Visit note: soldering-equipment maker, new bench machine

The customer makes hand soldering stations and sells them through dealers to small electronics shops. Those shops want to stop soldering by hand. They need a dual-head benchtop soldering gantry: two irons, each with its own wire feed, working on two boards at once while the operator loads the next pair. Expected volume is 120 a year, at a middle price. Dealers do the repairs, so they need ordinary replacement parts and easy access.

**Work**
- Boards are 86 mm wide, cut 0.2 to 0.4 mm under, and 200 to 270 mm long, with parts up to 40 mm tall.
- Tall parts stand beside some pads, so the side from which an iron approaches must be programmable.
- Each loading place carries 8 kg of boards and customers' jigs. The heads carry 3 kg of customers' add-ons.
- Moves run at 500 mm/s, and an iron returns to a joint within 0.1 mm.
- Tips run at up to 500 °C and must be cleaned without an operator.
- Flux-cored wire is 0.4 to 1.6 mm, on 250 g reels 50 mm across with a 16 mm bore. Spitting flux is the main complaint about present machines.

**Place**
- It stands on a 1200 x 800 mm bench under a shelf at 800 mm. Everything that moves or hangs out counts.
- Two people lift it, so 55 kg at most.
- Supply is 220 V single phase through a standard C13 lead, 650 W at most, and air at 0.5 MPa in 6 mm tube.
- It runs two shifts a day among flux fumes. Dripping solder must not reach the wiring.

**Safety**
- The emergency stop must cut motion and heat without relying on software. Nothing may then drop, and releasing the button must not restart anything.

## Design

## What two boards at a time demand

Two 86 mm boards with an 18 mm stop between them lie 104 mm apart, so the irons stand 104 mm apart too. A pair needs a fixture 230 mm wide, and loading during soldering needs two such fixtures.

I size the drives for 4 m/s², which reaches 500 mm/s in 0.125 s. The moving masses are estimates:

- table and fixture 3 kg, plus 8 kg of load: 11 kg
- head 8.8 kg, plus 3 kg of add-ons and 0.5 kg of reels: 12.3 kg
- lifted part 2.8 kg, plus 3 kg: 5.8 kg

## Who moves: the work or the bridge

| Choice | Taken | Rejected, and why |
|---|---|---|
| Loading | Two tables working in turn | One table with both fixtures: about 22 kg x 4 = 88 N, and it stands still during loading |
| Front to back | Tables move under a fixed bridge | Moving bridge: about 21 kg x 4 = 84 N, with two sides to keep in step |
| X and Y drive | Toothed belt, 60 mm a turn | 12 x 10 ball screw: it turns at 3,000 rpm for 500 mm/s, where the belt's pulley turns at 500, and each axis needs a nut and screw bearings |
| Lift | 12 x 10 ball screw | The X belt drive: the weight alone, 5.8 x 9.8 = 57 N, takes nearly all of its 60 N lasting |
| Approach side | One turning crossbar with both irons | A turning axis for each iron: one more motor, bearing set and cable loop |

The tip cleaners stand at the left, 104 mm apart from front to back. A quarter turn of the crossbar puts both tips in their air jets together. From there to the far edge of the last board is about 470 mm, so X travels 500 mm. The tables travel 300 mm and the lift 100 mm.

## Five axes, three drives

| Axis | Needs | Has |
|---|---|---|
| Y1, Y2 | 11 x 4 = 44 N | 60 N lasting, 120 N peak |
| X | 12.3 x 4 = 49 N | the same |
| Z | 5.8 x (9.8 + 4) = 80 N | 105 N lasting, 300 N peak |
| R | 4.4 kg at 76 mm, 300°/s in 0.2 s: 0.67 N m | 0.75 N m lasting, 1.5 N m peak |

X, Y1 and Y2 share one drive: a 1.2 N m stepper, a 20-tooth pulley and a 15 mm belt between two 12 mm rails. At standstill that gives 1.2 / 0.00955 = 126 N. One set of clamps, idler seats and end blocks serves all three. With the load 60 mm ahead of the table's centre, a carriage carries about 60 N at rest against a rating of 2.84 kN. Dirt will limit rail life before load does.

On Z, a 32:16 belt turns the screw, so one motor turn lifts 20 mm. A ball screw runs back under load, so the motor has a power-off brake. The weight needs 57 N x 0.02 / 2π = 0.18 N m, and the brake holds 2 N m.

R is geared 16:48. Its shaft runs in two angular-contact bearings 64 mm apart. A dragged stop ring ends the turn a few degrees past ±180°, so the leads cannot wind up.

## A bridge that stays straight

The beam is a hollow extrusion 112 mm high and 660 mm long. Taking only its 3 mm top and bottom walls, I = 2 x 3 x 64 x 54.5² = 1.14 million mm⁴. The head's 121 N at mid-span then bends it about 0.01 mm. The posts are channels with 5 mm walls. They are bolted and dowelled to the chassis and to a milled rib across it.

## Wire, flux and tips

A toothed knife wheel pulls the wire and pierces it to the core, so flux gas can escape before the wire melts. A sprung roller with a V groove holds any wire from 0.4 to 1.6 mm under the knife. The motor's lasting 0.2 N m gives 0.2 / 0.0105 = 19 N of push. A tube leads the wire to a needle at the tip; wire under 1 mm takes a finer needle.

Each iron slides 5 mm against a spring, so two tips can meet boards of slightly different height.

## Keeping solder off the wiring

Each Y bed is a trough whose sides stand 2.5 mm above the deck. Solder that splashes under a table's cover falls into the trough and sets there. Left as sawn, the trough would be open at its ends, below the end blocks, and at the 33 x 24 mm slot in its floor where the idler shifts. So a steel cap is screwed on each end, and an aluminium tray with a 53 x 37 mm pocket under the slot. The caps sit in milled recesses, because the rear panel's lip leaves only 0.3 mm behind the bed. The windows in the end blocks begin just above the deck. Slits of at most 1 mm remain round caps and end blocks, 8 mm or more above the trough's floor. Two holes in each trough are still open: the bush in the floor has a 4.5 mm bore for the home sensor's 3 mm lead, and the rear end block has an unused 3.4 mm hole for the belt's tensioning screw, 20 mm above the floor. Both must be sealed with heat-resistant silicone. The electrics lie below, on the chassis floor.

## What each family is made of

At 120 a year I avoid moulds and castings. Extrusion dies are justified: the beam's long hollow cannot be milled, and milling beds and posts from solid would waste most of the metal.

| Pieces | Material | Process | What it asks of the shape |
|---|---|---|---|
| Chassis | 5052, 3 mm | laser, brake | supply, drivers and controllers fixed to one floor |
| Shell, fascia, rear panel | DC01, 1 to 1.2 mm | laser, brake, powder | lips for screws |
| Beam, Y beds | 6063-T6 | extrude, saw, mill | constant section, rail seats and the beds' ends milled |
| Posts | 6063-T6 channel | saw, mill | open side outward for the leads |
| Covers of beam, tables, lift and posts | 5052, 1 to 1.5 mm | laser, brake, powder | lips for screws; one side of the lift's cover welded on |
| Saddles, head plates, clamps, hub, idler trays | 6061-T6 | mill | plates and blocks |
| Control board | FR4 | etch, place | four holes for standoffs |
| Shafts and rods | 303 | turn; R seats ground | plain diameters |
| Feeder covers, flags, trough caps | 304, 1 mm | laser, brake | simple bends; the caps stay flat |
| Knife wheel | C45 | turn, harden, grind | bevel open to the grinding wheel |
| Fixtures, locators | phenolic laminate | mill | flat, insulating |

Motors, rails, belts, ball screw, bearings, sensors, irons, drivers, supply and pendant are bought.

Acetal melts near 170 °C and gives off formaldehyde when overheated, so the locators are laminate too, which chars instead of melting and gives off far less.

## Leads to a moving head

Motor and sensor leads climb the left post, run through the hollow beam and reach the head by a drag chain with a 38 mm bend radius. The iron leads join them at the chain. All seven end in keyed sockets on the head, so a dealer can unplug the head for repair. Only the two iron leads also unplug outside the base, at the rear panel; to exchange one of the others, the base must be opened.

## Stop circuit

Both stop contacts lie in a contactor's coil circuit. Two poles cut the motor drivers' supply. The third releases the heater relay and sets the Z brake. Only the reset button pulls the contactor in again.

## Building and repairing it

Ribs, posts and electrics go on the chassis first, then the Y beds, beam and head, each built aside. The shell goes on late. Once the tip cleaners are off, it draws off forward under the tables. With the fixtures off the tables too, most of the electrics are then open from above; the wiring ducts stay under the Y beds. The supply and the large drivers are 115 and 118 mm wide, and a full chassis lip would leave only 110 mm beside the bed. So the lip is cut back to leave 116.5 mm at the supply and 119 mm at the drivers. Shifted outward by about 7 and 10.5 mm, they lift out with the Y beds in place. The table and its cover, which overhangs the bed by 10 mm, come off first, the saddle is pushed to the rear, and the leads and the air tube that run there are held aside.

## Check against the brief

| Target | Verdict |
|---|---|
| Boards 86 x 200 to 270 | Met: stops set from 182 to 303 mm, and tips reach all of a 270 mm board from the front |
| Parts 40 mm tall | Met for crossing them: raised tips clear the fixture plate by 76 mm. At a joint, the needle's swivel, about 37 mm out and 17 mm up, needs free ground on the approach side |
| Programmable approach | Partly missed: any angle can be programmed, but from behind and from the left some of the board area is out of reach, as listed below |
| 8 kg a table, 3 kg on the heads, 500 mm/s | Met on the figures above, for Z only if its motor still gives 80 x 0.02 / 2π = 0.25 N m at 1,500 rpm on 24 V, which its torque curve must show; friction, the inertia of motors and screw, and the pull of the leads are still to be tested |
| 0.1 mm return | Missed by the boards, which have 0.2 to 0.4 mm of play between stops 86 mm apart: sprung stops must press them all to one side and to the rear. Still to be worked out are their force, which must shift a board with up to 4 kg of jig and not bow it, and the height at which they meet its edge. Their widths still differ by up to 0.2 mm, so how far the pads lie from the pressed edge is to be checked. For the axes to be tested; the steppers have no encoders |
| 500 °C tips, unattended cleaning | Provided: two 150 W irons and an air jet for each tip. The irons' data must confirm 500 °C; cleaning to be tested, and whether the jets' acetal nozzles stand the heat |
| Wire and reels | Met for size: a 14 mm spindle for the 16 mm bore, and a 1.8 mm needle for 1.6 mm wire; depth of piercing and less spitting to be tested |
| Bench 1200 x 800, shelf at 800 | Met without guards and suction, which have still to be fitted in: about 920 x 725 with travel, hoses and all leads but the mains lead, for which 75 mm of depth remain; 686 high |
| 55 kg | Design mass 40 kg; the parts may add up to about 46 kg before guards and suction, to be weighed |
| 220 V, 650 W | 220 V met; power to be measured: 11.2 A x 24 V = 269 W and two 150 W irons make about 570 W, or 630 W if the converters lose a tenth, which leaves under 20 W for curtains and suction; if these take more, the irons must heat up in turn |
| Air 0.5 MPa, 6 mm tube | Met: the regulator is for 0.05 to 0.8 MPa and has 6 mm ports |
| Two shifts | To be tested, among flux fumes. In the chain the thickest leads bend at 38 / 6.5 = 5.8 diameters, so leads rated for that must be chosen |
| Solder kept off wiring | Missed so far: raised bed sides and covers shield it; caps shut the troughs' ends but for slits of at most 1 mm, 8 mm or more above the floor, and under each idler a 53 x 37 mm pocket takes in the 33 x 24 mm slot, but the bush of the sensor's lead and a 3.4 mm hole in the rear end block are still open; to be tested once these are sealed |
| Stop | Power, heat and restart: met by the circuit. The Z brake holds the lift through its belt, with 2 N m against 0.18 N m. If that belt tears, the lift drops, so a brake on the screw or another catch must be added. X and Y have no brake, so how far they run on is to be tested |
| Dealer repairs | Ordinary parts: met, except for the control board, the knife wheel and the ball screw with its machined ends, which the customer must stock. Easy access: partly missed. The Y beds stay on, since 116.5 mm passes the supply's 115 and 119 mm a large driver's 118, but cleaners, shell, fixture, table and table cover must come off to exchange one; the customer must say whether dealers can work that way |
| Middle price | Not costed |

Trade-offs I accept, except for the gaps in reach, which stay open until the customer answers:

- Two boards are soldered together only with the crossbar along x. At other angles the second tip comes down 104 mm away, and the program must find it free ground.
- From behind, the irons miss the front 40 mm of a 270 mm board.
- From the left, they miss the right half of the rightmost board: at the end of X the tips stand at 250 - 17.5 - 32 = 200 mm from the machine's middle, and that board runs to 243 mm.
- For the customer to decide: load such boards turned half round, at worst in a second pass, or have Y travel 40 mm and X 43 mm further? The base then grows as much deeper and wider, and only 35 mm of the bench's depth remain.
- If the left iron is set outward and splayed by 15° or more, it can meet the screw's tail cup near R = -120° at the top of Z. With that setting, Z must stay at +5 or lower while R turns through or stands near that angle. The swivels have no sensor, so the controller must be made to keep this limit in every setting.
- The fixture's front overhangs its table and sags a few tenths of a millimetre under full load. The sprung irons take that up.
- The large sheets do not fit a tumbler, so their edges need a separate brushing step.

Not accepted: There is no light curtain or fume extraction. Hot tips move beside the operator's hands, so guarding must be settled before sale. Each table needs a light curtain that opens the contactor if table or head approaches a hand, the irons a screen, and the fumes suction at the tips; the run-on of X and Y sets the distances, and it all must fit the bench.

The model that follows has no curtains, screen, suction, sprung stops or catch for the lift, and the two holes in each trough are not sealed. Its release waits for all of these and for the customer's answers on travel and on dealers' access.

design.py (build123d, millimetres) builds the pieces and their assembly, and ends with product, the parts list, where each made piece names the folder of its shop programs. Its other words: bodies: what moves as one, the first standing still; joins: how the copies of a body hold; joints: a tree, each at 0 in the pose drawn; stops: copies that meet at the end of a range; loops: pins that close a linkage; couples: gears, screws, belts and cables; followers: pushed along until they touch; springs: their two ends; cables: drawn only; order: each copy with the way it comes from, and how far; show: about six seconds of the product at work; yearly: how many are made in a year; spec: the ratings, loads, sizes and flows of such a product; drives: what moves each axis; tools: tool points with their payload; tolerances: datums, sizes and fits that matter, by piece. Part 1 of 6:

FILE: design.py
"""Dual-head benchtop soldering gantry: two tables (Y1, Y2), a bridge (X), a lift (Z), a turning crossbar (R), two wire feeders."""

import contextlib
import functools
import math

from build123d import *


# ---- Screws ----
PITCH = {3: 0.5, 4: 0.7, 5: 0.8, 6: 1.0}
CLEAR = {3: 3.4, 4: 4.5, 5: 5.5, 6: 6.6}
SINK = {3: 6.2, 4: 8.0, 5: 10.0}
LEAD_IN = 0.5  # chamfer at seats and at bores that take a shaft
WASHER_T, WAVE_WASHER_T, TOOTHED_T, LUG_T, NUT_H = 0.8, 0.5, 0.6, 0.8, 3.2  # M4
CLINCH_HOLE = 4.2  # self-clinching nuts and standoffs M3
DOWEL, DOWEL_L, SHORT_DOWEL_L = 4, 16, 10  # ISO 2338 m6, in reamed holes

# ---- Base: x to the right, y back from the nose, z up from the bench ----
WIDTH, DEPTH, DECK = 720, 580, 124
SKIRT, KNEE, SLOPE = 18, 48, 22  # the shell's lower edge; the nose is upright to KNEE, then leans back
SHELL_T, BROW, CHEEK, HEM = 1.2, 13, 22, 10  # sheet; lips above and beside the fascia; lip under the sides
LEAN = math.tan(math.radians(SLOPE))
FASCIA_Y, FASCIA_X = 10, 345
BUTTON_Z, BUTTON_XS, STOP_X = 83, (-275, -208, 0, 199, 233, 267), 302
ROCKER_Z, ROCKER_XS, SOCKET_X, SOCKET_PITCH = 36, (201, 240), 289, 25
CHASSIS_Z, CHASSIS_T, CHASSIS_R, CHASSIS_Y, LEDGE = 20, 3, 4, (14, 576), 24
FLOOR, UNDER_DECK = CHASSIS_Z + CHASSIS_T, DECK - SHELL_T
FEET = [(x, y) for x in (-285, 285) for y in (70, 540)]
DECK_X = 317
DECK_SCREWS = [(x, y) for x in (-DECK_X, DECK_X) for y in (309, 568)]
LEDGE_CUTS = [((-312.5, -300), (150, 374)), ((300, 315), (136, 301))]  # the supply and the large drivers lift out here
LIP_XS, FRONT_LIP_Y, REAR_LIP_Y, LIP_X, TOP_LIP_X = (-240, -80, 80, 240), 25, 568, 320, 304
RIB_YS, RIB_T, RIB_H, RIB_SCREWS, RIB_RIM = (128, 487), 8, 70, (-290, -138, 0, 138, 290), 12
RIB_WINDOWS = [(-254, 104), (-138, 72), (-42, 70), (42, 70), (138, 72), (254, 104)]  # middle, width
SKIRT_SCREWS, SKIRT_SPACER_D = [(y, 45) for y in (90, 270, 430)], 14  # the machine is lifted by the hems under them
VENT, VENT_PITCH = (60, 5), 12
THIN = 1  # covers and the rear panel
EDGE_BREAK = 0.2  # on the cut edges of sheet that is too large to tumble
GROMMET_LIP, GROMMET_WALL = 1.5, 1.5

# ---- Bridge ----
POST_X, POST_W, POST_Y, POST_D, POST_WALL = 330, 30, 523, 110, 5
BEAM_Z, BEAM_H = 498, 112
POST_TOP = BEAM_Z + BEAM_H / 2
POST_FRONT, POST_REAR = POST_Y - POST_D / 2, POST_Y + POST_D / 2
POST_SCREW_X, POST_COVER_ZS, REAR_PANEL_ZS, POST_COVER_Z = 343, (141, 454), (35, 105), 122
POST_BOLT_Y, POST_BOLT_ZS, POST_DOWEL_Z = POST_Y - RIB_YS[1], (36, 84), 60  # the front ones go on into the rear rib
POST_BOLTS = [(y, z) for y in (-POST_BOLT_Y, POST_BOLT_Y) for z in POST_BOLT_ZS]
RIB_X, SKIRT_GAP = POST_X - CHASSIS_T, WIDTH / 2 - SHELL_T - POST_X
POST_WAY, POST_WAY_Z = (44, 30), 72  # cable way
POST_FOOT_H = 21
PEG_Z, PEG_L, PEG_D, PEG_FOOT = 424, 20, 10, POST_W - POST_WALL

# ---- Linear axes X, Y1, Y2: u along the travel, v across, w up from the rail seats ----
RAIL_V, SEAT_W, SEAT_H, STEM = 36, 14, 7, 6
DATUM_V, DATUM_W, DATUM_H = RAIL_V - 6, 2, 1.5  # the shoulder that a rail is pushed against
BED_TOP, BED_BOTTOM, BED_V, BED_EDGE, BED_BOLT_V, BED_DOWEL_V = -15.5, -21.5, 53, 4, 47, -24
GROOVE_VS, GROOVE_W = (-12.5, 19.5), -18.5  # belt and clamp run in it
KERB_T, KERB_W, KERB_LEDGE = 2, 12, 5  # a Y bed's sides stand above the deck, which lies on their ledges
BLOCK_W, SADDLE_T, CHEEK_T, CHEEK_W = 13, 8, 10, 36.5
BELT_PITCH, BELT_BACK, BELT_LAND, BELT_TOOTH = 3, 0.8, 0.38, 1.15  # HTD 3M
AXIS_TEETH, AXIS_BELT, HUB_L, FLANGE_T, BELT_PLAY = 20, 15, 7, 1.2, 1.3
PITCH_R = AXIS_TEETH * BELT_PITCH / (2 * math.pi)
WHEEL_L, WHEEL_TOP = AXIS_BELT + BELT_PLAY + 2 * FLANGE_T, -0.5  # the pulley has no hub, and ends with the motor's shaft
BELT_W = WHEEL_TOP - WHEEL_L / 2
IDLER_US, IDLER_ARCH, IDLER_TOP, IDLER_FOOT, IDLER_BOLT_V = (-17, 13), (12.5, 18.5), 10.5, (27.5, 6), 23.5
IDLER_SLACK, IDLER_PULL, JACK_W, JACK_SINK = 7, 2, 6.5, 3.3  # the seat's travel inward to fit the belt and outward to tension it
SPACER_L, SHIM_L, SPACER_D = 3.5, 0.5, 6.8
CLAMP_L, CLAMP_V, CLAMP_BOTTOM, CLAMP_BOLT_U, CLAMP_BOLT_V = 36, 19, -17.5, 13, 14.7
JAW_V, JAW_BOLT_U, JAW_BOLT_W, JAW_HEEL, JAW_SQUEEZE, JAW_GROOVE = 1, 7, 1.5, (9, 12), 0.15, (1.5, 1.3)
END_T, END_H, END_V, END_STEP, END_FOOT_V = 10, 28, 55, 14, 50
LIP_SCREW_W, COVER_SCREW_V, COVER_SCREW_W, BUFFER_W, BUFFER_D, BUFFER_H = 25, 43, 17, 19, 12, 12
SENSOR_V, SENSOR_HOLES, SENSOR_FOOT, SENSOR_H = -19.5, 9, 3, 12
SENSOR_LEAD, LEAD_ASIDE, BUSH_D = 24, 4, 6  # the lead leaves through a bush beside the flag's way
FLAG_W, FLAG_FOOT, FLAG_HOLES, FLAG_HOLE_AT = 20, 14.5, 6, 9
X_AXIS = dict(length=2 * POST_X, rail=636, motor=298, idler=-299, saddle=100, cheek=58, blocks=30, travel=500, now=-47)
Y_AXIS = dict(length=496, rail=470, motor=208, idler=-218, saddle=140, cheek=70, blocks=50, travel=300, now=-35)
TROUGH_CAP_U, TROUGH_CAP_W, TROUGH_CAP_GAP = Y_AXIS["length"] / 2 - 2.7, -17.5, 0.2  # sunk, so that the screw heads pass the rear panel's lip
IDLER_TRAY, TRAY_POCKET, TRAY_BOLT_V = (42, 70, 4), (37, 53, 2.5), 30.5
IDLER_TRAY_U = Y_AXIS["idler"] + (IDLER_SLACK - IDLER_PULL) / 2
X_CHEEK_BOLTS, Y_CHEEK_BOLTS, X_CHEEK_DOWEL = (-43, -14, 14, 43), (-50, 50), 35.5
X_COVER_W, X_COVER_LIP, BEAM_WALL, BEAM_LIP_W, BEAM_BOLT_V, BEAM_BOLT_Y, BEAM_WAY_D = 30.5, 8.7, 3, 11.5, 49.5, 42, 28
X_SEAT_Y = POST_FRONT + X_COVER_W
BEAM_BACK = X_SEAT_Y - POST_REAR
BEAM_BOLT_WS = (X_SEAT_Y - POST_Y, X_SEAT_Y - POST_Y - BEAM_BOLT_Y)
BEAM_DOWEL_W = -16
MOTOR_WINDOW, LEAD_NOTCH, MOTOR_LID, MOTOR_LID_HOLES = 59, (26, 12), (-60, 31.5, 40), (22, 35)  # the motor goes in with its lead in the notch

# ---- Tables and fixtures ----
TABLE_X, Y_MIDDLE = 138, 314
Y_SEAT_Z = FLOOR + RIB_H - BED_BOTTOM
Y_COVER_V, Y_COVER_W, Y_COVER_T, Y_COVER_LIP = 68, 32.5, 1.5, 10
Y_OPENING, Y_ENDS = BED_V + 0.3, [Y_MIDDLE + side * (Y_AXIS["length"] / 2 + 0.3) for side in (-1, 1)]  # the deck's slots
TABLE, TABLE_GRID = (190, 150, 6), 30
FIXTURE, FIXTURE_AT, FIXTURE_BASE_T, FIXTURE_T = (230, 345), (10, -60), 12, 10
FINGER_NOTCH = 78, 22
FIXTURE_PINS, PIN_D, PIN_H, PIN_SHANK, PIN_BUSH = (-140, 100), 6, 5.5, 10, (10, 6)  # unequal places: the plate seats one way only
FIXTURE_MAGNETS, MAGNET, GLUE_GAP = (-60, 40), (10, 3), 0.1
NEST = 104  # pitch of the two nests on a fixture, of the irons and of the cleaners
LOCATOR_H, SHORT_LOCATOR, LONG_LOCATOR, SHORT_HOLES, LONG_HOLES = 16, (30, 18), (68, 14), 7.5, 21
SIDE_LOCATORS = [(x, y) for x in (-NEST, 0, NEST) for y in (-92, -10, 120)]
REAR_LOCATORS = [(x + i, 163.5) for x in (-NEST / 2, NEST / 2) for i in (-23, 23)]
FRONT_LOCATORS = [(x, -140.5) for x in (-NEST / 2, NEST / 2)]
FIXTURE_SLOT_Y, FIXTURE_SLOT = -95, (124, 3.5)  # the front locators are set along them to the work's length
NUT_GROOVE = 5.7, 5.5  # under each slot, to keep an M3 nut from turning

# ---- Tip cleaners ----
CLEANER, CLEANER_X, CLEANER_YS = (96, 66, 66), -306, (257, 257 + NEST)
CLEANER_SLOT, CLEANER_NOTCH, CLEANER_BOLT_Y, CLEANER_LID_X, AIR_HOLE_X = (60, 28), 12, 20, 38, 16
HOSE_Z, BEAD_D, BEAD_PITCH, NOZZLE_DIP = 12, 14, 11.5, 2
SHELF_Z, AIR_HOLE_D, DROSS_CUP = 24, 10, (92, 62, 18)
FRONT_HOSE = [(-66, 12), (-84, 9), (-106, 3), (-132, 8), (-150, 26), (-154, 48), (-140, 66), (-113, 77), (-89, 79), (-68, 72), (-48, 64), (-38, 59)]
REAR_HOSE = [(-66, 12), (-80, 13), (-96, 19), (-109, 36), (-108, 59), (-99, 80), (-83, 91), (-64, 81), (-48, 65), (-38, 59)]

# ---- Head: from the middle of the head plate's lower front edge ----
HEAD_Z, PLATE_T, HEAD_X, HEAD_H = 430, 8, 50, 225
HEAD_Y = X_SEAT_Y - CHEEK_W - PLATE_T
WING_X, WING_ZS, WING_STEP = 136, (82, 135, 222), 70
Z_COVER, Z_COVER_T, Z_COVER_R, Z_COVER_Z, Z_COVER_SEAM = (106, 194, 259), 1.5, 4, -3, 20
Z_INSIDE = Z_COVER[0] / 2 - Z_COVER_T
Z_COVER_SCREWS = [(-20, HEAD_H + PLATE_T / 2), (-110, HEAD_H + PLATE_T / 2), (-20, -PLATE_T / 2)]
Z_RANGE, SLIDE_Z = (-75, 25), 89
Z_RAIL_X, Z_RAIL_L, Z_RAIL_Z, Z_BLOCK_ZS = 30, 200, 122, (36, 74)
Z_BANK_ZS, EDGE_DOWEL_X = (34, 200), 21  # pins that the left rail is pushed against; dowels for top plate and foot
SLIDE_X, SLIDE_H, SLIDE_HORN, Z_FLAG_Z = 45, 88, 97, 74
SLIDE_FRONT = -BLOCK_W - PLATE_T
ARM_T, ARM_XS, ARM_END, ARM_BOLTS, ARM_MOTOR_T = 16, (-40, 50), -180, (-34, -24, 24, 34), 6
SCREW_Y, SCREW_D, SCREW_LEAD, SCREW_TAIL, NUT_D, NUT_L, NUT_FLANGE = -35, 12, 10, -35, 24, 42, 8
NUT_BOLTS = [(x, SCREW_Y + y) for x in (-13.9, 13.9) for y in (-8, 8)]
THRUST_BLOCK, THRUST_BOLTS = (40, 32, 16), [(x, SCREW_Y + y) for x in (-15.5, 15.5) for y in (-11.5, 11.5)]
THRUST_PILOT, THRUST_WIDTH = 2, 7  # the upper 708 stands so far into the top plate
THRUST_SEAT = HEAD_H + THRUST_PILOT - 2 * THRUST_WIDTH
THRUST_GAP = 0.7  # between thrust block and top plate, so that the block's screws clamp the outer rings
THRUST_TOP = HEAD_H - THRUST_GAP
Z_TEETH, R_TEETH, SHORT_BELT, SHORT_BELT_TEETH = (16, 32), (48, 16), 9, 64  # driven and motor pulley
Z_SPAN, R_SPAN = 59.5, 45.4  # centre distances for the 192 mm belt
Z_SLACK, R_SLACK, MOTOR_PULL = 6, 5, 1  # the motors slide in until the belt passes a flange, and out to tension it
Z_PULLEY_Z, R_PINION_Z = 1.8, 7  # from the motor's face
TOP_END, FOOT_END, TOP_BOLTS, FOOT_BOLTS, Z_BUFFER_X, TOP_BUFFER_Y = -130, -52, (-40, 0, 40), (-28, 0, 28), 32, -17
CUP_D, CUP_L, CUP_COLLAR, TAIL_D, TAIL_BEARING = 16, 52, (20, 2), 6, (13, 5)
NUT_HEAD_ROOM = 5  # under the ball nut's screws, so that the lower buffers have 4 of stroke
R_AT, R_SHAFT_D, R_SHAFT_END = (-17.5, -158), 16, -164
R_SEAT_D, R_BEARING_D, R_BEARING_W, R_SPACER_L, R_PILOT = 12, 28, 8, 56, 1.8  # two 7001, back to back
RETAINER_GAP, R_COLLAR_GAP = 0.7, 1  # over the housing and over the shaft's end, so that retainer and collar clamp the narrowest matched pair
R_HOUSING, R_BOLT, RETAINER_T, R_SENSOR_R, R_FLAG_R = (38, 2 * R_BEARING_W + R_SPACER_L - R_PILOT - RETAINER_GAP), 15, 3, 29, 24
R_SHOULDER = ARM_T - R_PILOT
R_STACK_TOP = R_SHOULDER + 2 * R_BEARING_W + R_SPACER_L
R_COLLAR_DS, R_COLLAR_ZS, R_COLLAR_SCREW_Z, R_FLAG_BOLT_R = (16.5, 33, 22), (6.5, 11, 19.5, 23), 15, 14  # neck, flange and hub
R_SHAFT_TOP = R_STACK_TOP + R_COLLAR_ZS[2] - R_COLLAR_GAP
STOP_RING, STOP_LUG, FINGER_R, FLAT = (17, 21, 3), (5, 24), 13.5, (8, 0.5)
CHAIN_Y, CHAIN_W, CHAIN_H, CHAIN_R, CHAIN_PITCH, CHAIN_LINKS, CHAIN_FIXED_X, CHAIN_MOVING_X = 523, 62, 22, 38, 20, 22, -13, -53
CHAIN_PIN_D, CHAIN_PLAY, CHAIN_FOOT = 5, 0.1, 2
CHAIN_INSIDE, CHAIN_SCREW_Y, CHAIN_LANE, GRIP_BAR, GRIP_BAR_X, GRIP_BOLT_Y = (50, 15), 15, 7, (10, 66), -14, 29
CHAIN_SHELF = POST_TOP + 2 * CHAIN_R
BRACKET_T, BRACKET_XS, BRACKET_ZS, BRACKET_BOLTS = 3, (-95, -32, 22), (172, 208, 224), (-52, -14, 14)
BRACKET_BOLT_Z, SOCKET_YS, SOCKET_ROW = 181, (36, 47), (22, 23)  # first socket of the upper and the lower row; their pitches
JUNCTION, JUNCTION_AT, JUNCTION_HOLES = (14, 40, 12), (45, 182), 24

# ---- Feeder, the right one: from the middle of its back plate's lower front edge, x outboard ----
FEEDER_X, FEEDER_Z, FEEDER_PLATE, FEEDER_CORNER = 114, 23, (94, 198, 4), 6
FEEDER_BOLTS = [(-25, 122), (0, 122), (FEEDER_CORNER - FEEDER_PLATE[0] / 2, FEEDER_PLATE[1] - FEEDER_CORNER)]
SPINDLE_AT, SPINDLE_D, SPINDLE_L, KEEPER_D, KEEPER_L = (8, 183), 14, 100, 18, 10
WALL_T, INNER_WALL_X, OUTER_WALL_X, WALL_D, WALL_ZS = 6, -37.5, 16.5, 65, (55, 132)
WALL_BOLT_ZS, HOOD_SCREW_Z, DOOR_SCREW_ZS, DOOR_ZS = (64, 122), 111, (97, 69), (44, 103)
WALL_FACE, HOUSING_W = OUTER_WALL_X + WALL_T / 2, OUTER_WALL_X - INNER_WALL_X + WALL_T
HOUSING_X = (OUTER_WALL_X + INNER_WALL_X) / 2
FEED_BOX, FEED_BOX_Z, FEED_BOX_SCREWS, FEED_BOX_LIP = (88, 35, 46), 31, (-16, 13), 8
FEED_BOX_X = INNER_WALL_X - WALL_T / 2 - THIN
FEED_BOX_NUT_X = FEED_BOX_X + FEED_BOX[0] - FEED_BOX_LIP
GRIP, GRIP_AT, DOOR_EYE = (13, 16, 11), (-12, 57), (2, 55)
HOOD_SLOT, HOOD_SLOT_Y = (44, 9), -18
WIRE_X, WIRE_Y, WHEEL_Z, WHEEL_D = 30, -48.5, 79, 20
KNIFE_D, KNIFE_TEETH, KNIFE_GULLET, WIRE_GROOVE = 21, 36, 1.5, 0.8
WHEEL_Y, ROLLER_Y = WIRE_Y + WHEEL_D / 2, WIRE_Y - WHEEL_D / 2
PATH_Y, NOZZLE_MOUTH = WIRE_Y - 0.7, 4.6  # the wire runs in the roller's groove, off the knife's line
LEVER_XS, LEVER_D, LEVER_ZS, PIVOT_Z, LEVER_OPEN = (19.6, 25.5, 33.4), 8, (73, 92, 129), 124, 2.2
LEVER_TAIL = 62, 5  # it points at the operator, who lifts it to thread the wire
WIRE_SENSOR, WIRE_SENSOR_Z, WIRE_SENSOR_BOLTS, WIRE_SENSOR_WAY = (14.5, 22, 9), 127, (-43, -35), 7
GUIDE, GUIDE_Z, GUIDE_SCREW_X, GUIDE_SCREW_Z, GUIDE_BOLT = (14.5, 15, 30), 107, 25.5, 9, (-41.5, 4)
OUTLET, OUTLET_Z, OUTLET_BOLT, BLOCK_BACK = (20, 20, 20), 57, (-42, 5), -38
NOZZLE_D, NOZZLE_L, NOZZLE_STEM, TUBE_D = 11, 21, 6, 4
SPRING_D, SPRING_WIRE, PINCH_SPRING_L = 5.4, 1, 16

# ---- Crossbar and irons: from the crossbar's axis, z along the irons ----
BAR_Z, BAR_Y, BAR_D, BAR_L, ROD_D, ROD_Z, BAR_PLAY, TILT = 384, -16, 12, 190, 6, -27, 0.03, 12
HUB_W, HUB_YS, HUB_ZS, SLIT, HUB_BOLT_Y, HUB_BOLT_ZS, BAR_BOLT_Y, BAR_BOLT_X = 24, (-36, 17), (-14, 10), 1.5, 11.5, (4, -8), -29, 6
HUB_KEY_Z = -2  # a set screw on a flat clocks the hub
END_PLATE, END_PLATE_ZS = (7, 20), (-36, 10)
CARRIER_X, CARRIER_XS, CARRIER_YS, CARRIER_ZS = NEST / 2, (-20, 14), (-15, 11), (-35, 12)
CARRIER_INWARD = (25, 20)  # travel until the left swivel and the right carrier meet the hub
SWIVEL_T, DISC_D, ARC_R, ARC_ANGLE = 8, 30, 9.5, 25
SWIVEL_FRONT = CARRIER_YS[0] - SWIVEL_T
EAR_XS, EAR_Y, EAR_ZS, SWIVEL_BOTTOM = (-30.5, -20), -42.5, (-24.5, -13), -61
IRON_X, IRON_Y, HANDLE_D, BARREL_D, IRON_TOP, TIP_Z = -13, -48, 16, 14, 12, -147
CLAMP_W, CLAMP_Z, CLAMP_H, CAP_FRONT, CAP_BOLT_X = 32, -45, 24, -60, 11.5
IRON_TRAVEL, IRON_RAIL_L, IRON_SPRING_AT, IRON_SPRING_SEAT = 5, 35, (-26, -38), -15.5
IRON_RAIL_Z = CLAMP_Z + IRON_TRAVEL / 2
CLAMP_LUG_XS, CLAMP_LUG_Y = (-9.5, -6.5), 6  # beside the spring, from the iron's axis
COLLAR_Z, COLLAR_T, COLLAR_D, COLLAR_ARM, COLLAR_BOLT, COLLAR_SLIT = -68, 6, 21, (10, 34), 17, 1
NEEDLE_ROD_AT, NEEDLE_ROD_D, NEEDLE_ROD_ZS, KNUCKLE_Z = 27, 4, (-110, -48), -104
KNUCKLE_D, KNUCKLE_L, LINK_L, LINK_T, LINK_ANGLE, NEEDLE_ANGLE = 8, 12, 20, 3, 18, 35

# ---- Electrics and air ----
SUPPLY_AT, STRAP, STRAP_BOLT_Y, VALVE_AT = (-247, 262), (16, 245, 3), 116, (40, 66)
BOARD_AT, BOARD, BOARD_HOLES, BOARD_LIFT = (0, 210), (100, 150, 1.6), (45, 70), 7
DRIVEN = ("Y1", "Y2", "X", "Z", "R", "left feed", "right feed")
BOARD_PLUGS = {
    **{f"{name} driver": (43, 15 * k - 52) for k, name in enumerate(DRIVEN)}, "Z alarm": (43, 53),
    **{f"{name} sensor": (-43, 14 * k - 50) for k, name in enumerate(DRIVEN[:3])}, "head": (-43, 2), "contactor": (-43, 30), "heater relay": (-43, 48),
    "buttons": (-30, -68), "reset": (-14, -68), "valve": (0, -68), "stop": (14, -68), "pendant": (30, -68),
    "supply": (-26, 68), "fan": (-6, 68), "rail": (8, 68), "heaters": (24, 68),
}
# Plugs of one series and pole count have one pin-out, so that no lead fits a socket of another kind; those not named are JST XH
PLUG_SERIES = {**{f"{name} sensor": "PH" for name in DRIVEN[:3]}, "valve": "PH", "pendant": "PH", "Z alarm": "ZH", "heaters": "ZH", "reset": "Micro-Fit", "heater relay": "VH", "rail": "Mini-Fit"}
PLUG_PITCH = {"ZH": 1.5, "PH": 2, "XH": 2.5, "Micro-Fit": 3, "VH": 3.96, "Mini-Fit": 4.2}
FASCIA_STUD, REAR_STUD, SHELL_STUD, SHELL_LEAD_Y, LUG_Z = (150, 36), (195, 40), (460, 100), 215, 4
EARTH_AT, EARTH_BAR_AT, EARTH_BAR, EARTH_WAYS = (225, 522), (240, 502), (96, 9, 9), 8
LARGE_DRIVER, SMALL_DRIVER = (118, 34, 75), (86, 21, 55)
DRIVER_X, LARGE_DRIVER_YS, SMALL_DRIVER_YS = 245, (156, 197, 238, 279), (320, 348, 376)
# Cases with a lug and a row of terminals at each end: size, half the pitch of the lugs, terminals in a row, places and turn
CASES = {
    "Heater controller": ((80, 130, 45), 70, 4, [(0, 330), (0, 412)], 90),
    "Contactor": ((45, 58, 58), 34, 5, [(-272, 424)], 0),
    "Heater relay": ((34, 50, 48), 31, 3, [(-218, 424)], 0),
    "Fuse block": ((104, 46, 32), 29, 8, [(245, 425)], 0),
}
DUCT_XS, DUCT_Y, DUCT, DUCT_HOLES = (-138, 138), 300, (40, 290, 30), 120
REGULATOR_HOLES, AIR_PORT_Y = (24, 22), 17
FAN_AT, INLET_AT, AIR_INLET_AT, REGULATOR_AT, IRON_SOCKETS = (0, 70), (255, 72), (-275, 63), (-170, 63), [(-250, 100), (-220, 100)]
# The leads in the drag chain, from front to rear: diameter, and poles of the GX16 plug on the head
CHAIN_LEADS = {"Z": (6.5, 4), "R": (5, 6), "left feed": (5, 7), "right feed": (5, 7), "signals": (6.5, 8), "left iron": (6, 5), "right iron": (6, 5)}
GX_D, GX_NUT, GX_BACK, GX_PLUG_L = 16, (18.5, 2.5), 11, 38  # thread; nut; a socket's depth behind its flange; a plug's end from the flange

RIGHT, LEFT, BACK, FRONT, UP, DOWN = (1, 0, 0), (-1, 0, 0), (0, 1, 0), (0, -1, 0), (0, 0, 1), (0, 0, -1)
STANDING = (Align.CENTER, Align.CENTER, Align.MIN)
HANGING = (Align.CENTER, Align.CENTER, Align.MAX)
CUT = Mode.SUBTRACT


# ======== Features ========

def facing(point, way, across=None):
    """A place at a point, with its z along way."""
    return Location(Plane(origin=point, x_dir=across or (RIGHT if abs(way[0]) < 0.9 else BACK), z_dir=way))


def pair(size):
    return -size, size


def grid(x, y, z=0):
    return [(i, j, z) for i in pair(x) for j in pair(y)]


def rectangle(xs, ys):
    return [(xs[0], ys[0]), (xs[1], ys[0]), (xs[1], ys[1]), (xs[0], ys[1])]


def symmetric(half):
    """An outline from its right half."""
    return [*half, *[(-x, y) for x, y in reversed(half)]]


def symmetric_about(middle, half):
    return [(middle + x, y) for x, y in symmetric(half)]


def outline(corners, inner=0, outer=0):
    """A face through corners, with one radius in its inside corners and one on its outside corners."""
    turns = [(b[0] - a[0]) * (c[1] - b[1]) - (b[1] - a[1]) * (c[0] - b[0]) for a, b, c in zip(corners[-1:] + corners, corners, corners[1:] + corners[:1])]
    sense = 1 if sum(a[0] * b[1] - a[1] * b[0] for a, b in zip(corners, corners[1:] + corners[:1])) > 0 else -1
    face = Face(Wire.make_polygon(corners[::sense]))
    for radius, side in ((inner, -sense), (outer, sense)):
        chosen = [Vector(c) for c, turn in zip(corners, turns) if turn * side > 0]
        if radius and chosen:
            face = face.fillet_2d(radius, [v for v in face.vertices() if any((Vector(v) - c).length < 1e-6 for c in chosen)])
    return face


def prism(plane, corners, depth, inner=0, outer=0, mode=Mode.ADD):
    """Extrudes an outline from a plane."""
    with BuildSketch(plane) as sketch:
        add(outline(corners, inner, outer))
    extrude(sketch.sketch, amount=depth, dir=plane.z_dir, mode=mode)


def box(xs, ys, zs, mode=Mode.ADD):
    with Locations((sum(xs) / 2, sum(ys) / 2, sum(zs) / 2)):
        Box(abs(xs[1] - xs[0]), abs(ys[1] - ys[0]), abs(zs[1] - zs[0]), mode=mode)


def turned(profile, mode=Mode.ADD):
    """Revolves an outline of (diameter, z) about z."""
    revolve(Plane.XZ * outline([(d / 2, z) for d, z in profile]), Axis.Z, mode=mode)


def boss(way, points, d, height):
    with Locations(*[facing(p, way) for p in points]):
        Cylinder(d / 2, height, align=STANDING)


def drill(way, points, d, depth):
    """Holes from a face that looks along way."""
    with Locations(*[facing(p, way) for p in points]):
        Cylinder(d / 2, depth, align=HANGING, mode=CUT)


def tap(way, points, size, depth):
    """Blind threads, drilled three pitches deeper."""
    drill(way, points, size - PITCH[size], depth + 3 * PITCH[size])
    drill(way, points, size, depth)


def counterbore(way, points, size, sink, depth):
    drill(way, points, CLEAR[size], depth)
    drill(way, points, SINK[size], sink)


def ream(way, points, depth):
    """Holes for dowels."""
    drill(way, points, DOWEL, depth)


def lead_in(way, points, d):
    with Locations(*[facing(p, way) for p in points]):
        Cone(d / 2 - LEAD_IN, d / 2 + LEAD_IN, 2 * LEAD_IN, align=HANGING, mode=CUT)


def shaft_bore(way, point, d, length):
    """A through bore with a lead-in at both ends."""
    drill(way, [point], d, length)
    lead_in(way, [point], d)
    lead_in(tuple(-Vector(way)), [Vector(point) - length * Vector(way)], d)


def slots(plane, points, length, width, depth, angle=0):
    """Slots of an overall length, cut from a plane along its normal."""
    with BuildSketch(plane) as sketch:
        with Locations(*points):
            SlotOverall(length, width, rotation=angle)
    extrude(sketch.sketch, amount=depth, dir=plane.z_dir, mode=CUT)


def tension_slots(plane, points, width, depth, behind, ahead, angle=0):
    """Slots that reach unequally far from their points."""
    shift = Vector((ahead - behind) / 2, 0).rotate(Axis.Z, angle)
    slots(plane, [(p[0] + shift.X, p[1] + shift.Y) for p in points], width + behind + ahead, width, depth, angle)


def fold(plane, a, b, angle, t, r=None):
    """A bend on the edge a-b of a sheet that lies to its right; gives the plane of the next wall, with x along the edge."""
    start, end, normal = plane.from_local_coords((*a, 0)), plane.from_local_coords((*b, 0)), plane.z_dir
    along, r = (end - start).normalized(), r or t
    centre = start + normal * (t + r if angle > 0 else -r)
    revolve(Face(Wire.make_polygon([start, end, end + normal * t, start + normal * t])), Axis(centre, along if angle > 0 else -along), abs(angle))
    turn = Axis((0, 0, 0), along)
    return Plane(centre + (start - centre).rotate(turn, angle), along, normal.rotate(turn, angle))


def flange(plane, a, b, angle, t, length, r=None):
    """A bend and a straight wall after it."""
    wall = fold(plane, a, b, angle, t, r)
    prism(wall, rectangle((0, math.dist(a, b)), (0, length)), t)
    return wall


def break_edges(sheet, t, size, seam=None):
    """Both faces of the blank are brushed. The break is left out at screw holes, and at the edge that is welded at the point seam."""
    if not size:
        return
    bent = lambda face: face.geom_type == GeomType.CYLINDER and max(edge.length for edge in face.edges().filter_by(GeomType.LINE)) > 2 * t
    skins = [face for face in sheet.faces() if bent(face) or 2 * face.area > t * face.outer_wire().length]
    cuts = {edge: face for face in sheet.faces() if face not in skins and not (seam and face.is_inside(seam)) for edge in face.edges()}
    wedges = []
    for skin in skins:
        for edge in skin.edges():
            if edge in cuts and not (edge.is_closed and 2 * edge.radius <= CLEAR[6] + size):
                corner = edge @ 0
                wedges.append(Solid.sweep(Face(Wire.make_polygon([corner, *[corner - size * face.normal_at(corner) for face in (skin, cuts[edge])]])), edge))
    add(wedges, mode=CUT)


def setback(angle, t):
    return 2 * t * math.tan(math.radians(angle / 2))


def rail_holes(length, pitch=25):
    count = int((length - 10) // pitch) + 1
    return [(k - (count - 1) / 2) * pitch for k in range(count)]


def rail_screws(length):
    """Every second hole from each end takes a screw."""
    holes = rail_holes(length)
    return sorted({side * u for u in holes[: (len(holes) + 1) // 2 : 2] for side in (-1, 1)})


# ======== Bought parts ========

@functools.cache
def cap_screw(d, length):
    """ISO 4762."""
    head, key = {3: (5.5, 2.5), 4: (7, 3), 5: (8.5, 4), 6: (10, 5)}[d]
    with BuildPart() as screw:
        turned([(0, -length), (0.76 * d, -length), (d, 0.12 * d - length), (d, 0), (head, 0), (head, d), (0, d)])
        extrude(Plane.XY.offset(d) * hexagon(key), amount=-0.55 * d, mode=CUT)
    return screw.part


def hexagon(flats):
    return outline([(flats / math.sqrt(3) * math.cos(k * math.pi / 3), flats / math.sqrt(3) * math.sin(k * math.pi / 3)) for k in range(6)])


@functools.cache
def button_screw(d, length):
    """ISO 7380."""
    head, key, high = 1.9 * d, {3: 2, 4: 2.5, 5: 3}[d], 0.55 * d
    with BuildPart() as screw:
        turned([(0, -length), (0.76 * d, -length), (d, 0.12 * d - length), (d, 0), (head, 0), (head, 0.15 * high), (0.9 * head, 0.4 * high), (0.42 * head, high), (0, high)])
        extrude(Plane.XY.offset(high) * hexagon(key), amount=-0.6 * high, mode=CUT)
    return screw.part


@functools.cache
def set_screw(d, length):
    """ISO 4026."""
    with BuildPart() as screw:
        turned([(0, -length), (0.76 * d, -length), (d, 0.12 * d - length), (d, 0), (0, 0)])
        extrude(hexagon(d / 2), amount=-0.4 * length, mode=CUT)
    return screw.part


@functools.cache
def make_dowel(length):
    """ISO 2338."""
    with BuildPart() as dowel:
        Cylinder(DOWEL / 2, length, align=STANDING)
        chamfer(dowel.edges().filter_by(GeomType.CIRCLE), 0.4)
    return dowel.part


@functools.cache
def hex_nut(d, flats, high):
    with BuildPart() as nut:
        extrude(hexagon(flats), amount=high)
        Hole(d / 2)
    return nut.part


@functools.cache
def ring(bore, d, length):
    with BuildPart() as part:
        Cylinder(d / 2, length, align=STANDING)
        if bore:
            Hole(bore / 2)
    return part.part


def inner_ring(bore, d, width):
    return ring(bore, bore + 0.32 * (d - bore), width)


def outer_ring(bore, d, width):
    return ring(bore + 0.32 * (d - bore) + 0.4, d, width)


def make_clinch_nut():
    with BuildPart() as nut:
        turned([(3, -0.9), (CLINCH_HOLE, -0.9), (CLINCH_HOLE, 0), (6.3, 0), (6.3, 1.5), (3, 1.5)])
    return nut.part


def make_shoulder_screw():
    with BuildPart() as screw:
        turned([(0, -19), (3, -19), (3, -14), (3.95, -14), (3.95, 0), (7, 0), (7, 3), (0, 3)])
        extrude(Plane.XY.offset(3) * hexagon(2), amount=-1.6, mode=CUT)
    return screw.part


def make_buffer():
    with BuildPart() as buffer:
        turned([(0, -6), (4, -6), (4, 0), (BUFFER_D, 0), (BUFFER_D, BUFFER_H - 2), (BUFFER_D - 4, BUFFER_H), (0, BUFFER_H)])
    return buffer.part


# NEMA frames: side, pitch of the holes, pilot and its height, shaft and its length, rear cap, front cap, length of the flat
NEMA = {23: (56.4, 47.14, 38.1, 1.6, 8, 21, 14, 5, 18), 17: (42.3, 31, 22, 2, 5, 24, 9, 8, 15)}
MOTOR_FLANGE = NEMA[23][7]


def motor_bolts(size, x=0, y=0, z=0):
    return [(x + i, y + j, z) for i, j, _ in grid(NEMA[size][1] / 2, NEMA[size][1] / 2)]


def motor_slice(size, top, bottom, relieved):
    half = NEMA[size][0] / 2
    prism(Plane.XY.offset(bottom), symmetric([(half - 4, -half), (half, 4 - half), (half, half - 4), (half - 4, half)]), top - bottom)
    if relieved:  # room for the screw heads
        for x, y, _ in motor_bolts(size):
            box((x - math.copysign(4.8, x), math.copysign(half, x)), (y - math.copysign(4.8, y), math.copysign(half, y)), (bottom, top), CUT)


def make_motor_caps(size, length):
    _, _, pilot, pilot_h, shaft, _, rear, front, _ = NEMA[size]
    with BuildPart() as caps:
        motor_slice(size, rear - length, -length, size == 23)
        motor_slice(size, 0, -front, False)
        Cylinder(pilot / 2, pilot_h, align=STANDING)
        drill(UP, [(0, 0, pilot_h)], shaft + 0.2, pilot_h + front - 1)
        drill(UP, motor_bolts(size), *((5.1, front) if size == 23 else (3, 4.5)))
    return caps.part


def make_motor_stator(size, length):
    with BuildPart() as stator:
        motor_slice(size, -NEMA[size][7], NEMA[size][6] - length, size == 23)
    return stator.part


def make_motor_shaft(size):
    d, length, _, front, flat = NEMA[size][4:]
    with BuildPart() as shaft:
        turned([(0, 1.2 - front), (d, 1.2 - front), (d, length - 0.4), (d - 0.8, length), (0, length)])
        box(pair(d), (d / 2 - 0.5, d), (length - flat, length), CUT)
    return shaft.part


def make_motor_brake():
    with BuildPart() as brake:
        turned([(0, -56), (44, -56), (44, -60), (52, -60), (52, -88), (48, -90), (0, -90)])
    return brake.part


# Miniature rails: width, height, pitch of the holes, their sink; carriage: top, gap, width, length, holes along and across, thread depth
RAIL = {12: (12, 8, 25, 4.5, 13, 3, 27, 34.7, 15, 20, 3.5), 9: (9, 6.5, 20, 3.5, 10, 2, 20, 28.9, 10, 15, 3)}


def rail_section(size, play):
    w, h = RAIL[size][0] / 2 + play, RAIL[size][1]
    return symmetric([(w, -play), (w, 0.45 * h), (w - 0.9, 0.58 * h), (w - 0.9, 0.68 * h), (w, 0.8 * h), (w, h + play)])


def make_rail(size, length):
    _, high, pitch, sink = RAIL[size][:4]
    with BuildPart() as rail:
        prism(Plane.YZ.offset(-length / 2), rail_section(size, 0), length)
        holes = [(u, 0, high) for u in rail_holes(length, pitch)]
        drill(UP, holes, 3.5, high)
        drill(UP, holes, 6, sink)
    return rail.part


def carriage_holes(size, u=0, v=0, w=None):
    return [(u + i, v + j, RAIL[size][4] if w is None else w) for i, j, _ in grid(RAIL[size][8] / 2, RAIL[size][9] / 2)]


@functools.cache
def make_carriage(size):
    top, gap, width, length, _, _, deep = RAIL[size][4:]
    with BuildPart() as carriage:
        box(pair(length / 2 - 5.5), pair(width / 2), (gap, top))
        box(pair(length / 2), pair(width / 2 - 0.3), (gap, top - 0.4))  # end caps with wipers
        prism(Plane.YZ.offset(-length), rail_section(size, 0.05), 2 * length, mode=CUT)
        drill(UP, carriage_holes(size), 3, deep)
    return carriage.part


def pitch_radius(teeth):
    return teeth * BELT_PITCH / (2 * math.pi)


PULLEY_HUB = {16: 13, 20: 16, 32: 20, 48: 24}  # by teeth


def pulley_length(belt):
    return HUB_L + 2 * FLANGE_T + belt + BELT_PLAY


def toothed_wheel(teeth, belt, z, phase=0):
    """HTD 3M, between two flanges, from z up."""
    rim = pitch_radius(teeth) - BELT_LAND
    steps = [((k * BELT_PITCH + u) / pitch_radius(teeth) + math.radians(phase), r) for k in range(teeth) for u, r in ((-1.05, rim), (-0.6, rim - 1.28), (0.6, rim - 1.28), (1.05, rim))]
    boss(UP, [(0, 0, z), (0, 0, z + FLANGE_T + belt + BELT_PLAY)], 2 * rim + 4.6, FLANGE_T)
    prism(Plane.XY.offset(z + FLANGE_T), [(r * math.cos(a), r * math.sin(a)) for a, r in steps], belt + BELT_PLAY)


def make_pulley(teeth, belt, bore, phase=0):
    """The hub's end is at z = 0, with a set screw along y."""
    with BuildPart() as pulley:
        Cylinder(PULLEY_HUB[teeth] / 2, HUB_L, align=STANDING)
        toothed_wheel(teeth, belt, HUB_L, phase)
        Hole(bore / 2)
        drill(BACK, [(0, PULLEY_HUB[teeth] / 2, HUB_L / 2)], 3, PULLEY_HUB[teeth] / 2)
    return pulley.part


def make_axis_pulley():
    """Without a hub; z = 0 is its middle, where two set screws go in between the teeth."""
    with BuildPart() as pulley:
        toothed_wheel(AXIS_TEETH, AXIS_BELT, -WHEEL_L / 2)
        Hole(NEMA[23][4] / 2)
        for way in (BACK, RIGHT):
            drill(way, [PITCH_R * Vector(way)], 4, PITCH_R)
    return pulley.part


def make_idler():
    """A toothed wheel with two ball bearings in it; z = 0 is its middle."""
    with BuildPart() as idler:
        toothed_wheel(AXIS_TEETH, AXIS_BELT, -WHEEL_L / 2)
        Hole(SPACER_D / 2 + 0.1)
    return idler.part


@functools.cache
def make_belt(teeth_1, teeth_2, span, width):
    """HTD 3M, round a pulley at the origin and one at x = span."""
    r1, r2 = pitch_radius(teeth_1), pitch_radius(teeth_2)
    a = math.asin((r1 - r2) / span)
    run, wrap = span * math.cos(a), r2 * (math.pi - 2 * a)
    length = 2 * run + wrap + r1 * (math.pi + 2 * a)

    def point(s, h):
        if s < run:
            return (r1 + h) * math.sin(a) + s * math.cos(a), (r1 + h) * math.cos(a) - s * math.sin(a)
        if s < run + wrap:
            return span + (r2 + h) * math.sin(a + (s - run) / r2), (r2 + h) * math.cos(a + (s - run) / r2)
        if s < 2 * run + wrap:
            return span + (r2 + h) * math.sin(a) - (s - run - wrap) * math.cos(a), -(r2 + h) * math.cos(a) - (s - run - wrap) * math.sin(a)
        turn = math.pi - a + (s - 2 * run - wrap) / r1
        return (r1 + h) * math.sin(turn), (r1 + h) * math.cos(turn)

    count = round(length / BELT_PITCH)
    tooth = ((-0.95, 0), (-0.5, BELT_TOOTH), (0.5, BELT_TOOTH), (0.95, 0))
    inside = [point((k + 0.5) * length / count + u, -BELT_LAND - deep) for k in range(count) for u, deep in tooth]
    back = [point(s, BELT_BACK) for s in (0, run, run + wrap / 2, run + wrap, 2 * run + wrap, (2 * run + wrap + length) / 2)]
    edge = Wire([Edge.make_line(back[0], back[1]), Edge.make_three_point_arc(*back[1:4]), Edge.make_line(back[3], back[4]), Edge.make_three_point_arc(*back[4:], back[0])])
    with BuildPart() as belt:
        extrude(Pos(0, 0, -width / 2) * Face(edge, [Wire.make_polygon(inside)]), amount=width, dir=UP, clean=False)
    return belt.part


def make_ball_screw():
    """Its ends are machined for a pair of 708 above and a 686 below; z as on the head."""
    with BuildPart() as screw:
        turned([(0, SCREW_TAIL - 8), (TAIL_D, SCREW_TAIL - 8), (TAIL_D, SCREW_TAIL), (8, SCREW_TAIL), (8, SCREW_TAIL + 1), (SCREW_D, SCREW_TAIL + 3), (SCREW_D, THRUST_SEAT), (8, THRUST_SEAT), (8, HEAD_H + 8), (6, HEAD_H + 8), (6, HEAD_H + 28), (0, HEAD_H + 28)])
        box(pair(3), (2.5, 4), (HEAD_H + 18, HEAD_H + 28), CUT)
    return screw.part


def make_ball_nut():
    with BuildPart() as nut:
        Cylinder(20, NUT_FLANGE, align=HANGING)
        box(pair(21), pair(15), (-NUT_FLANGE, 0), Mode.INTERSECT)
        Cylinder(NUT_D / 2, NUT_L - NUT_FLANGE, align=STANDING)
        Hole(SCREW_D / 2 + 0.05)
        drill(UP, [(x, y - SCREW_Y, 0) for x, y in NUT_BOLTS], CLEAR[4], NUT_FLANGE)
    return nut.part


def make_lead_bush():
    """Its slit shank snaps into a wall of 6."""
    with BuildPart() as bush:
        turned([(4.5, 1), (8, 1), (8, 0), (BUSH_D - 0.05, 0), (BUSH_D - 0.05, -6.05), (BUSH_D + 0.7, -6.05), (BUSH_D - 0.6, -7.8), (4.5, -7.8)])
        box(pair(0.6), pair(BUSH_D), (-8, -1), CUT)
        box(pair(BUSH_D), pair(0.6), (-8, -1), CUT)
    return bush.part


def make_grommet(length, width, wall):
    """For a hole or slot in a wall that stands on z = 0."""
    with BuildPart() as grommet:
        for more, low, high, mode in ((0, 0, wall, Mode.ADD), (GROMMET_LIP, -GROMMET_LIP, 0, Mode.ADD), (GROMMET_LIP, wall, wall + GROMMET_LIP, Mode.ADD), (-GROMMET_WALL, -GROMMET_LIP, wall + GROMMET_LIP, CUT)):
            with BuildSketch(Plane.XY.offset(low)) as section:
                if length > width:
                    SlotOverall(length + 2 * more, width + 2 * more)
                else:
                    Circle(width / 2 + more)
            extrude(section.sketch, amount=high - low, mode=mode)
    return grommet.part


def make_locating_pin(diamond):
    """Head g6 with a lead-in; the shank is bonded in a reamed hole with retaining compound. The diamond's lands lie across the line of the two pins."""
    head, shank = PIN_D - 0.01, PIN_D - 0.02
    with BuildPart() as pin:
        turned([(0, -PIN_SHANK), (PIN_D - 1, -PIN_SHANK), (shank, 1 - PIN_SHANK), (shank, 0), (head, 0), (head, PIN_H - 2), (head - 2, PIN_H), (0, PIN_H)])
        for side in (-1, 1) if diamond else ():
            prism(Plane.XY, [(x, side * y) for x, y in ((0, 2.4), (4, 0.4), (4, 4), (-4, 4), (-4, 0.4))], PIN_H, mode=CUT)
    return pin.part


def make_wire_sensor():
    """It watches the wire move through its bore; x = 0 lies on the wheel plate, y as on the feeder."""
    width, depth, high = WIRE_SENSOR
    front = BLOCK_BACK - GUIDE[1]
    with BuildPart() as sensor:
        prism(Plane.YZ, rectangle((front, front + depth), pair(high / 2)), width, outer=1)
        drill(RIGHT, [(width, y, 0) for y in WIRE_SENSOR_BOLTS], 3.2, width)
        drill(UP, [(WIRE_X - WALL_FACE, PATH_Y, high / 2)], 2.6, high)
    return sensor.part


def make_sensor():
    """A fork with its slot along x."""
    with BuildPart() as sensor:
        prism(Plane.XY, rectangle(pair(13), pair(6.7)), SENSOR_FOOT, outer=3)
        box(pair(3.5), pair(6.7), (0, SENSOR_H))
        box(pair(3.5), pair(2.5), (SENSOR_H - 7, SENSOR_H), CUT)
        drill(UP, [(u, 0, SENSOR_FOOT) for u in pair(SENSOR_HOLES)], 3.2, SENSOR_FOOT)
    return sensor.part


def make_side_sensor():
    """An L-shaped fork that is open toward y."""
    with BuildPart() as sensor:
        prism(Plane.XY, rectangle(pair(13), pair(3.5)), SENSOR_FOOT, outer=3)
        box(pair(3.5), (-3.5, 10), (1.8, 15.2))
        box(pair(3.5), (3, 10), (6, 11), CUT)
        drill(UP, [(u, 0, SENSOR_FOOT) for u in pair(SENSOR_HOLES)], 3.2, SENSOR_FOOT)
    return sensor.part


def make_iron():
    """Handle and heater barrel, along z as on the crossbar."""
    with BuildPart() as iron:
        turned([(0, -112), (11, -112), (11, -100), (12, -100), (12, -78), (BARREL_D, -77), (BARREL_D, -60), (HANDLE_D, -60), (HANDLE_D, IRON_TOP - 2), (HANDLE_D - 4, IRON_TOP), (0, IRON_TOP)])
    return iron.part


def make_iron_nut():
    with BuildPart() as nut:
        extrude(Plane.XY.offset(-107) * hexagon(15), amount=7)
        turned([(0, -116), (14.5, -116), (16.5, -115), (16.5, -107), (0, -107)])
        turned([(0, -116), (9.1, -116), (9.1, -113), (11, -113), (11, -100), (0, -100)], CUT)
    return nut.part


def make_iron_tip():
    with BuildPart() as tip:
        turned([(0, TIP_Z), (2, TIP_Z), (7, TIP_Z + 9), (9, TIP_Z + 10), (9, -113), (10.5, -113), (10.5, -112), (0, -112)])
    return tip.part


def make_needle():
    """It points along z; the feed tube is screwed into its rear end. Wire under 1 mm takes a finer needle."""
    with BuildPart() as needle:
        turned([(1.8, 34), (2.3, 34), (2.3, 17), (3, 16), (TUBE_D, 12), (TUBE_D, -10), (6.5, -10), (6.5, -22), (TUBE_D, -22), (TUBE_D, -12), (2, -12), (2, 12), (1.8, 14)])
    return needle.part


def beads(path):
    line = Edge.make_spline([Vector(x, 0, z) for x, z in path])
    count = round(line.length / BEAD_PITCH)
    return [line.position_at(k / count) for k in range(count + 1)]


NOZZLE_WAY = (math.cos(math.radians(NOZZLE_DIP)), 0, -math.sin(math.radians(NOZZLE_DIP)))


def make_hose(path):
    with BuildPart() as hose:
        with Locations(*[facing(c, BACK) for c in beads(path)]):
            Sphere(BEAD_D / 2)
            Sphere(BEAD_D / 2 - 0.8, mode=CUT)
        with Locations(facing(beads(path)[0], RIGHT), facing(beads(path)[-1], NOZZLE_WAY, BACK)):
            Cylinder(2.5, BEAD_D, align=STANDING, mode=CUT)
    return hose.part


def make_hose_base():
    """Its shoulder is on z = 0, its thread points to -z and ends in a push-in port."""
    with BuildPart() as base:
        extrude(hexagon(15), amount=5)
        turned([(0, -12), (12, -12), (12, 5), (13, 5), (10, 13), (0, 13)])
        with Locations((0, 0, -FRONT_HOSE[0][0] - CLEANER[0] / 2)):
            Sphere(BEAD_D / 2, mode=CUT)
        Hole(2.5)
        drill(DOWN, [(0, 0, -12)], 6, 10)
    return base.part


def make_hose_nozzle():
    with BuildPart() as nozzle:
        turned([(5, 4), (12, 4), (12, 10), (7, 14), (5, 28), (3, 28)])
        Sphere(BEAD_D / 2, mode=CUT)
    return nozzle.part

def chain_track(bend, s):
    """A point (x, z) of the line that the pins follow: along the beam, round the bend and back. s runs from the bend's start."""
    turn = min(max(s / CHAIN_R, 0), math.pi)
    return Vector(bend + CHAIN_R * math.sin(turn) + (s - turn * CHAIN_R) * math.cos(turn), POST_TOP + CHAIN_H / 2 + CHAIN_R * (1 - math.cos(turn)))


def chain_pose(moved=0):
    """The pins from the fixed end on, and each link's slope, with the head moved so far."""
    bend = (CHAIN_FIXED_X + CHAIN_MOVING_X + moved + CHAIN_LINKS * CHAIN_PITCH - math.pi * CHAIN_R) / 2
    for _ in range(3):
        along = [CHAIN_FIXED_X - bend]
        for _ in range(CHAIN_LINKS):
            step = CHAIN_PITCH
            for _ in range(3):  # a link is a chord of the bend
                step += CHAIN_PITCH - (chain_track(bend, along[-1] + step) - chain_track(bend, along[-1])).length
            along.append(along[-1] + step)
        pins = [chain_track(bend, s) for s in along]
        bend += (CHAIN_MOVING_X + moved - pins[-1].X) / 2
    return [(pin.X, CHAIN_Y, pin.Y) for pin in pins], [abs(math.degrees(math.atan2(b.Y - a.Y, b.X - a.X))) for a, b in zip(pins, pins[1:])]


CHAIN_PINS, CHAIN_SLOPES = chain_pose()
CHAIN_HINGES = range(CHAIN_LINKS - 3, 0, -1)  # the last link lies on the head's shelf
CHAIN_BODIES = ["frame", *[f"chain link {k}" for k in CHAIN_HINGES[::-1]], "X", "X"]


def chain_screws(x, z):
    return [(x + CHAIN_PITCH / 2, CHAIN_Y + y, z) for y in pair(CHAIN_SCREW_Y)]


def grip_screws(x, z):
    return [(x + GRIP_BAR_X, CHAIN_Y + y, z) for y in pair(GRIP_BOLT_Y)]


def chain_lane(name):
    return CHAIN_LANE * (list(CHAIN_LEADS).index(name) - (len(CHAIN_LEADS) - 1) / 2)


def chain_cheeks(fork, tongue):
    """One side of a link: an outer cheek with a hole at x = 0, and an inner one with a pin a pitch further on."""
    middle, high, inside, outside = CHAIN_PITCH / 2, CHAIN_H / 2, CHAIN_INSIDE[0] / 2, CHAIN_W / 2
    radius, split = middle - 0.6, (inside + outside) / 2
    box((middle - 0.5, middle + 0.5), (-inside, -outside), pair(high))
    for eye, x, root, near, far in ((fork, 0, middle + 0.5, split + CHAIN_PLAY, outside), (tongue, CHAIN_PITCH, middle - 0.5, inside, split - CHAIN_PLAY)):
        prism(Plane.XZ.offset(near), [(x, -radius), (root, -high), (root, high), (x, radius)], far - near)
        if eye:
            boss(FRONT, [(x, -near, 0)], 2 * radius, far - near)
    if fork:
        drill(FRONT, [(0, -outside, 0)], CHAIN_PIN_D + CHAIN_PLAY, outside)
    if tongue:
        boss(FRONT, [(CHAIN_PITCH, -inside, 0)], CHAIN_PIN_D, outside - inside)


def make_chain_link():
    with BuildPart() as link:
        chain_cheeks(True, True)
        for side in (-1, 1):  # crossbars
            box((CHAIN_PITCH / 2 - 0.5, CHAIN_PITCH - 3.5), (-CHAIN_INSIDE[0] / 2, 0), (side * CHAIN_INSIDE[1] / 2, side * CHAIN_H / 2))
        mirror(about=Plane.XZ)
    return link.part


def make_chain_end(side):
    """Its foot lies outside the bend (side -1) at the fixed end, and inside it at the moving one."""
    with BuildPart() as end:
        chain_cheeks(side > 0, side < 0)
        box((CHAIN_PITCH / 2 - 4, CHAIN_PITCH / 2 + 4), (-CHAIN_INSIDE[0] / 2, 0), (side * CHAIN_H / 2, side * (CHAIN_H / 2 - CHAIN_FOOT)))
        drill((0, 0, side), [(CHAIN_PITCH / 2, -CHAIN_SCREW_Y, side * CHAIN_H / 2)], CLEAR[3], CHAIN_FOOT)
        mirror(about=Plane.XZ)
    return end.part


def make_strain_relief():
    """Two bars with rubber jaws, drawn shut on the leads."""
    thick, length = GRIP_BAR
    with BuildPart() as bars:
        prism(Plane.XY, rectangle(pair(thick / 2), pair(length / 2)), CHAIN_H, outer=2)
        for name, (d, _) in CHAIN_LEADS.items():
            drill(RIGHT, [(thick / 2, chain_lane(name), CHAIN_H / 2)], d, thick)
        drill(UP, [(0, y, CHAIN_H) for y in pair(GRIP_BOLT_Y)], CLEAR[3], CHAIN_H)
    return bars.part


@functools.cache
def make_gx_socket():
    """GX16, keyed; its flange lies on z = 0."""
    with BuildPart() as socket:
        turned([(0, -GX_BACK), (11, -GX_BACK), (11, -8), (GX_D, -8), (GX_D, 0), (19, 0), (19, 1.5), (GX_D, 1.5), (GX_D, 7), (13, 7), (13, 0), (0, 0)])
    return socket.part


@functools.cache
def make_gx_plug():
    """GX16, with its coupling ring and its cable clamp; origin as the socket's."""
    with BuildPart() as plug:
        turned([(0, 0.5), (12.8, 0.5), (12.8, 7), (GX_D, 7), (GX_D, 2), (18.5, 2), (18.5, 11), (15, 11), (15, 27), (11, 30), (11, GX_PLUG_L), (0, GX_PLUG_L)])
        box(pair(7.5), pair(3), (GX_PLUG_L - 7, GX_PLUG_L - 1))
    return plug.part


PENDANT_OUTLINE = [(30, -192), (38, -184), (38, -112), (50, -84), (50, -17), (42, -9)]  # right half, from the peg's axis
PENDANT_SIDE = [(0, -192), (28, -192), (28, -108), (35, -82), (33, -14), (22, -9), (0, -9)]


def make_pendant_case():
    """Its back lies on x = 0."""
    with BuildPart() as case:
        prism(Plane.YZ, symmetric(PENDANT_OUTLINE), 40, inner=30, outer=8)
        prism(Plane.XZ.offset(-60), PENDANT_SIDE, 120, mode=Mode.INTERSECT)
        prism(Plane.YZ.offset(PEG_L - 11), symmetric([(30, -10), (24, 9)]), 10, outer=3)  # loop
        prism(Plane.YZ.offset(PEG_L - 11), symmetric([(23, -9), (19, 3)]), 10, outer=2, mode=CUT)
        prism(Plane.YZ.offset(2), symmetric([(16, -192), (16, -207), (7, -218)]), 16)  # plug
        boss(DOWN, [(10, 0, -218)], 9, 10)
        box((26.5, 40), pair(33), (-184, -110), CUT)
        box((31, 40), pair(42), (-80, -20), CUT)
    return case.part


def make_pendant_face():
    with BuildPart() as face:
        box((26.5, 28), pair(33), (-184, -110))
        with Locations(*[(28.4, 12.5 * i, -120 - 11 * j) for i in range(-2, 3) for j in range(6)]):
            Box(0.8, 10, 8)  # keys
        box((31, 33), pair(42), (-80, -20))
        box((32.4, 33), pair(34), (-75, -25), CUT)  # screen
    return face.part


def d_shape(long, short, high):
    return [(-long / 2, high / 2), (long / 2, high / 2), (short / 2, -high / 2), (-short / 2, -high / 2)]
